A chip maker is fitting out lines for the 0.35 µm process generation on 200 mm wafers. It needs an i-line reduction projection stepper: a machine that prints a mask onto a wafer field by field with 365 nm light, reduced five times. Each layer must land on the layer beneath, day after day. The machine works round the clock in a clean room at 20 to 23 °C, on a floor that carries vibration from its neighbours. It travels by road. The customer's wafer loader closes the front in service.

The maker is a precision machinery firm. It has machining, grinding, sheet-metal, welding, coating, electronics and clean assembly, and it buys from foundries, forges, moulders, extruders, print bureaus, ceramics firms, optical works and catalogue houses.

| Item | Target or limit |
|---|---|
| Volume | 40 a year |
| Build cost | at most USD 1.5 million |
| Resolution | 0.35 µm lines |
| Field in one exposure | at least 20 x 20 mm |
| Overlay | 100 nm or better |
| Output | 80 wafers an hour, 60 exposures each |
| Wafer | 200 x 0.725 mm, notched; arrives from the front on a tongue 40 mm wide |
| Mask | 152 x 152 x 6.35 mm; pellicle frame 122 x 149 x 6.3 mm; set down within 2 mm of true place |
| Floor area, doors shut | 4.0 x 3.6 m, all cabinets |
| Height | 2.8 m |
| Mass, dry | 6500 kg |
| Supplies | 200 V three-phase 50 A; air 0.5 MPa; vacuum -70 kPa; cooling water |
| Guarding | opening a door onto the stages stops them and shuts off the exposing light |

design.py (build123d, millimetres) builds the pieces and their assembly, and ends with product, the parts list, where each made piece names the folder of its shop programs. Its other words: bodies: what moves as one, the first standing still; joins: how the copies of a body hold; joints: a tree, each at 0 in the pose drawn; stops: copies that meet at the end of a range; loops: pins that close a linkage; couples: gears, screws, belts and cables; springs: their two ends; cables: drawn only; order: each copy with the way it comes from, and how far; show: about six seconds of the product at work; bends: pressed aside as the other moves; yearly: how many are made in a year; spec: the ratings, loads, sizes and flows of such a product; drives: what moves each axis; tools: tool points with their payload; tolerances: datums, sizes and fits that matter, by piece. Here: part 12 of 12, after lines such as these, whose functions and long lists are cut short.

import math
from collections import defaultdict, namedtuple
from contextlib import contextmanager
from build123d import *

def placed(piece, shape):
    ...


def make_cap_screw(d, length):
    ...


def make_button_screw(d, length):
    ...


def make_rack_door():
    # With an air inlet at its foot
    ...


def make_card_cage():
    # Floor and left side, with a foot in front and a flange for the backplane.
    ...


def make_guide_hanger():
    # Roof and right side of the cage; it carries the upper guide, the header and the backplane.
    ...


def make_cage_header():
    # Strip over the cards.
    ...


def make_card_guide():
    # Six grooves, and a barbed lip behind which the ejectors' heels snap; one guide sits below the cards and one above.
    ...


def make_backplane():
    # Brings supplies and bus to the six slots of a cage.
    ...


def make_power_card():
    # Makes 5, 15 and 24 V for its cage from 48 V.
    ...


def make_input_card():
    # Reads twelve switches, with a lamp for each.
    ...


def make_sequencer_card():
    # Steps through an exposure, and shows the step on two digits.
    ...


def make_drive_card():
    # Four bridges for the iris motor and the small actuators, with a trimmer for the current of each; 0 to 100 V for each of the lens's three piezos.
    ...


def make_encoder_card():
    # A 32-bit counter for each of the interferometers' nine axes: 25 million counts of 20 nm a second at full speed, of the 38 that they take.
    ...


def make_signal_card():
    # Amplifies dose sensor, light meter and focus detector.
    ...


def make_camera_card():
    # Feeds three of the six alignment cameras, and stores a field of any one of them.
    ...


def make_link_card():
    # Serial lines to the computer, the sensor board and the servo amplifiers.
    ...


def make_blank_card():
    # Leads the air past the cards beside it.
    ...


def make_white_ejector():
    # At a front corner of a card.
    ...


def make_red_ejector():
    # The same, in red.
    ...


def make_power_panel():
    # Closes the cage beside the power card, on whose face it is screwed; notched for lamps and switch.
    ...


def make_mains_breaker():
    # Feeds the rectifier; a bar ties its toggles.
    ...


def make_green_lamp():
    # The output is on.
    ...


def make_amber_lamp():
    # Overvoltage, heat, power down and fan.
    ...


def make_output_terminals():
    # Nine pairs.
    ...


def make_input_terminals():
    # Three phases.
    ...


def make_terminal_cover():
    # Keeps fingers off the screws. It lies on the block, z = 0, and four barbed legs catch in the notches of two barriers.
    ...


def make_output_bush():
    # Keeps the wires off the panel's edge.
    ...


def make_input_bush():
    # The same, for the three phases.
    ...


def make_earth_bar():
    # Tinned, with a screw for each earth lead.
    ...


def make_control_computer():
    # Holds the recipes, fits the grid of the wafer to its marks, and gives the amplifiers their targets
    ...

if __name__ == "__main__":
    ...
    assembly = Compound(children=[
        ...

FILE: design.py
        *placed("Mains breaker", make_mains_breaker()),  # Mains breaker
        *placed("Amber lamp", make_amber_lamp()),  # Amber lamp
        *placed("Green lamp", make_green_lamp()),  # Green lamp
        *placed("Output terminals", make_output_terminals()),  # Output terminals
        *placed("Terminal cover", make_terminal_cover()),  # Terminal cover
        *placed("Output bush", make_output_bush()),  # Output bush
        *placed("Input terminals", make_input_terminals()),  # Input terminals
        *placed("Input bush", make_input_bush()),  # Input bush
        *placed("Earth bar", make_earth_bar()),  # Earth bar
        *placed("Card cage", make_card_cage()),  # Card cage
        *placed("Guide hanger", make_guide_hanger()),  # Guide hanger
        *placed("Card guide", make_card_guide()),  # Card guide
        *placed("Cage header", make_cage_header()),  # Cage header
        *placed("Backplane", make_backplane()),  # Backplane
        *placed("Input card", make_input_card()),  # Input card
        *placed("Red ejector", make_red_ejector()),  # Red ejector
        *placed("White ejector", make_white_ejector()),  # White ejector
        *placed("Sequencer card", make_sequencer_card()),  # Sequencer card
        *placed("Drive card", make_drive_card()),  # Drive card
        *placed("Blank card", make_blank_card()),  # Blank card
        *placed("Power card", make_power_card()),  # Power card
        *placed("Power panel", make_power_panel()),  # Power panel
        *placed("Encoder card", make_encoder_card()),  # Encoder card
        *placed("Signal card", make_signal_card()),  # Signal card
        *placed("Camera card", make_camera_card()),  # Camera card
        *placed("Control computer", make_control_computer()),  # Control computer
        *placed("Link card", make_link_card()),  # Link card
        *placed("Rack door", make_rack_door()),  # Rack door
        *placed("Cap screw M4x10", make_cap_screw(4, 10)),  # Cap screw M4x10
        *placed("Cap screw M4x16", make_cap_screw(4, 16)),  # Cap screw M4x16
        *placed("Cap screw M5x20", make_cap_screw(5, 20)),  # Cap screw M5x20
        *placed("Cap screw M6x16", make_cap_screw(6, 16)),  # Cap screw M6x16
        *placed("Cap screw M6x25", make_cap_screw(6, 25)),  # Cap screw M6x25
        *placed("Cap screw M6x70", make_cap_screw(6, 70)),  # Cap screw M6x70
        *placed("Cap screw M8x30", make_cap_screw(8, 30)),  # Cap screw M8x30
        *placed("Cap screw M12x50", make_cap_screw(12, 50)),  # Cap screw M12x50
        *placed("Cap screw M12x80", make_cap_screw(12, 80)),  # Cap screw M12x80
        *placed("Button screw M3x6", make_button_screw(3, 6)),  # Button screw M3x6
        *placed("Button screw M4x8", make_button_screw(4, 8)),  # Button screw M4x8
    ])
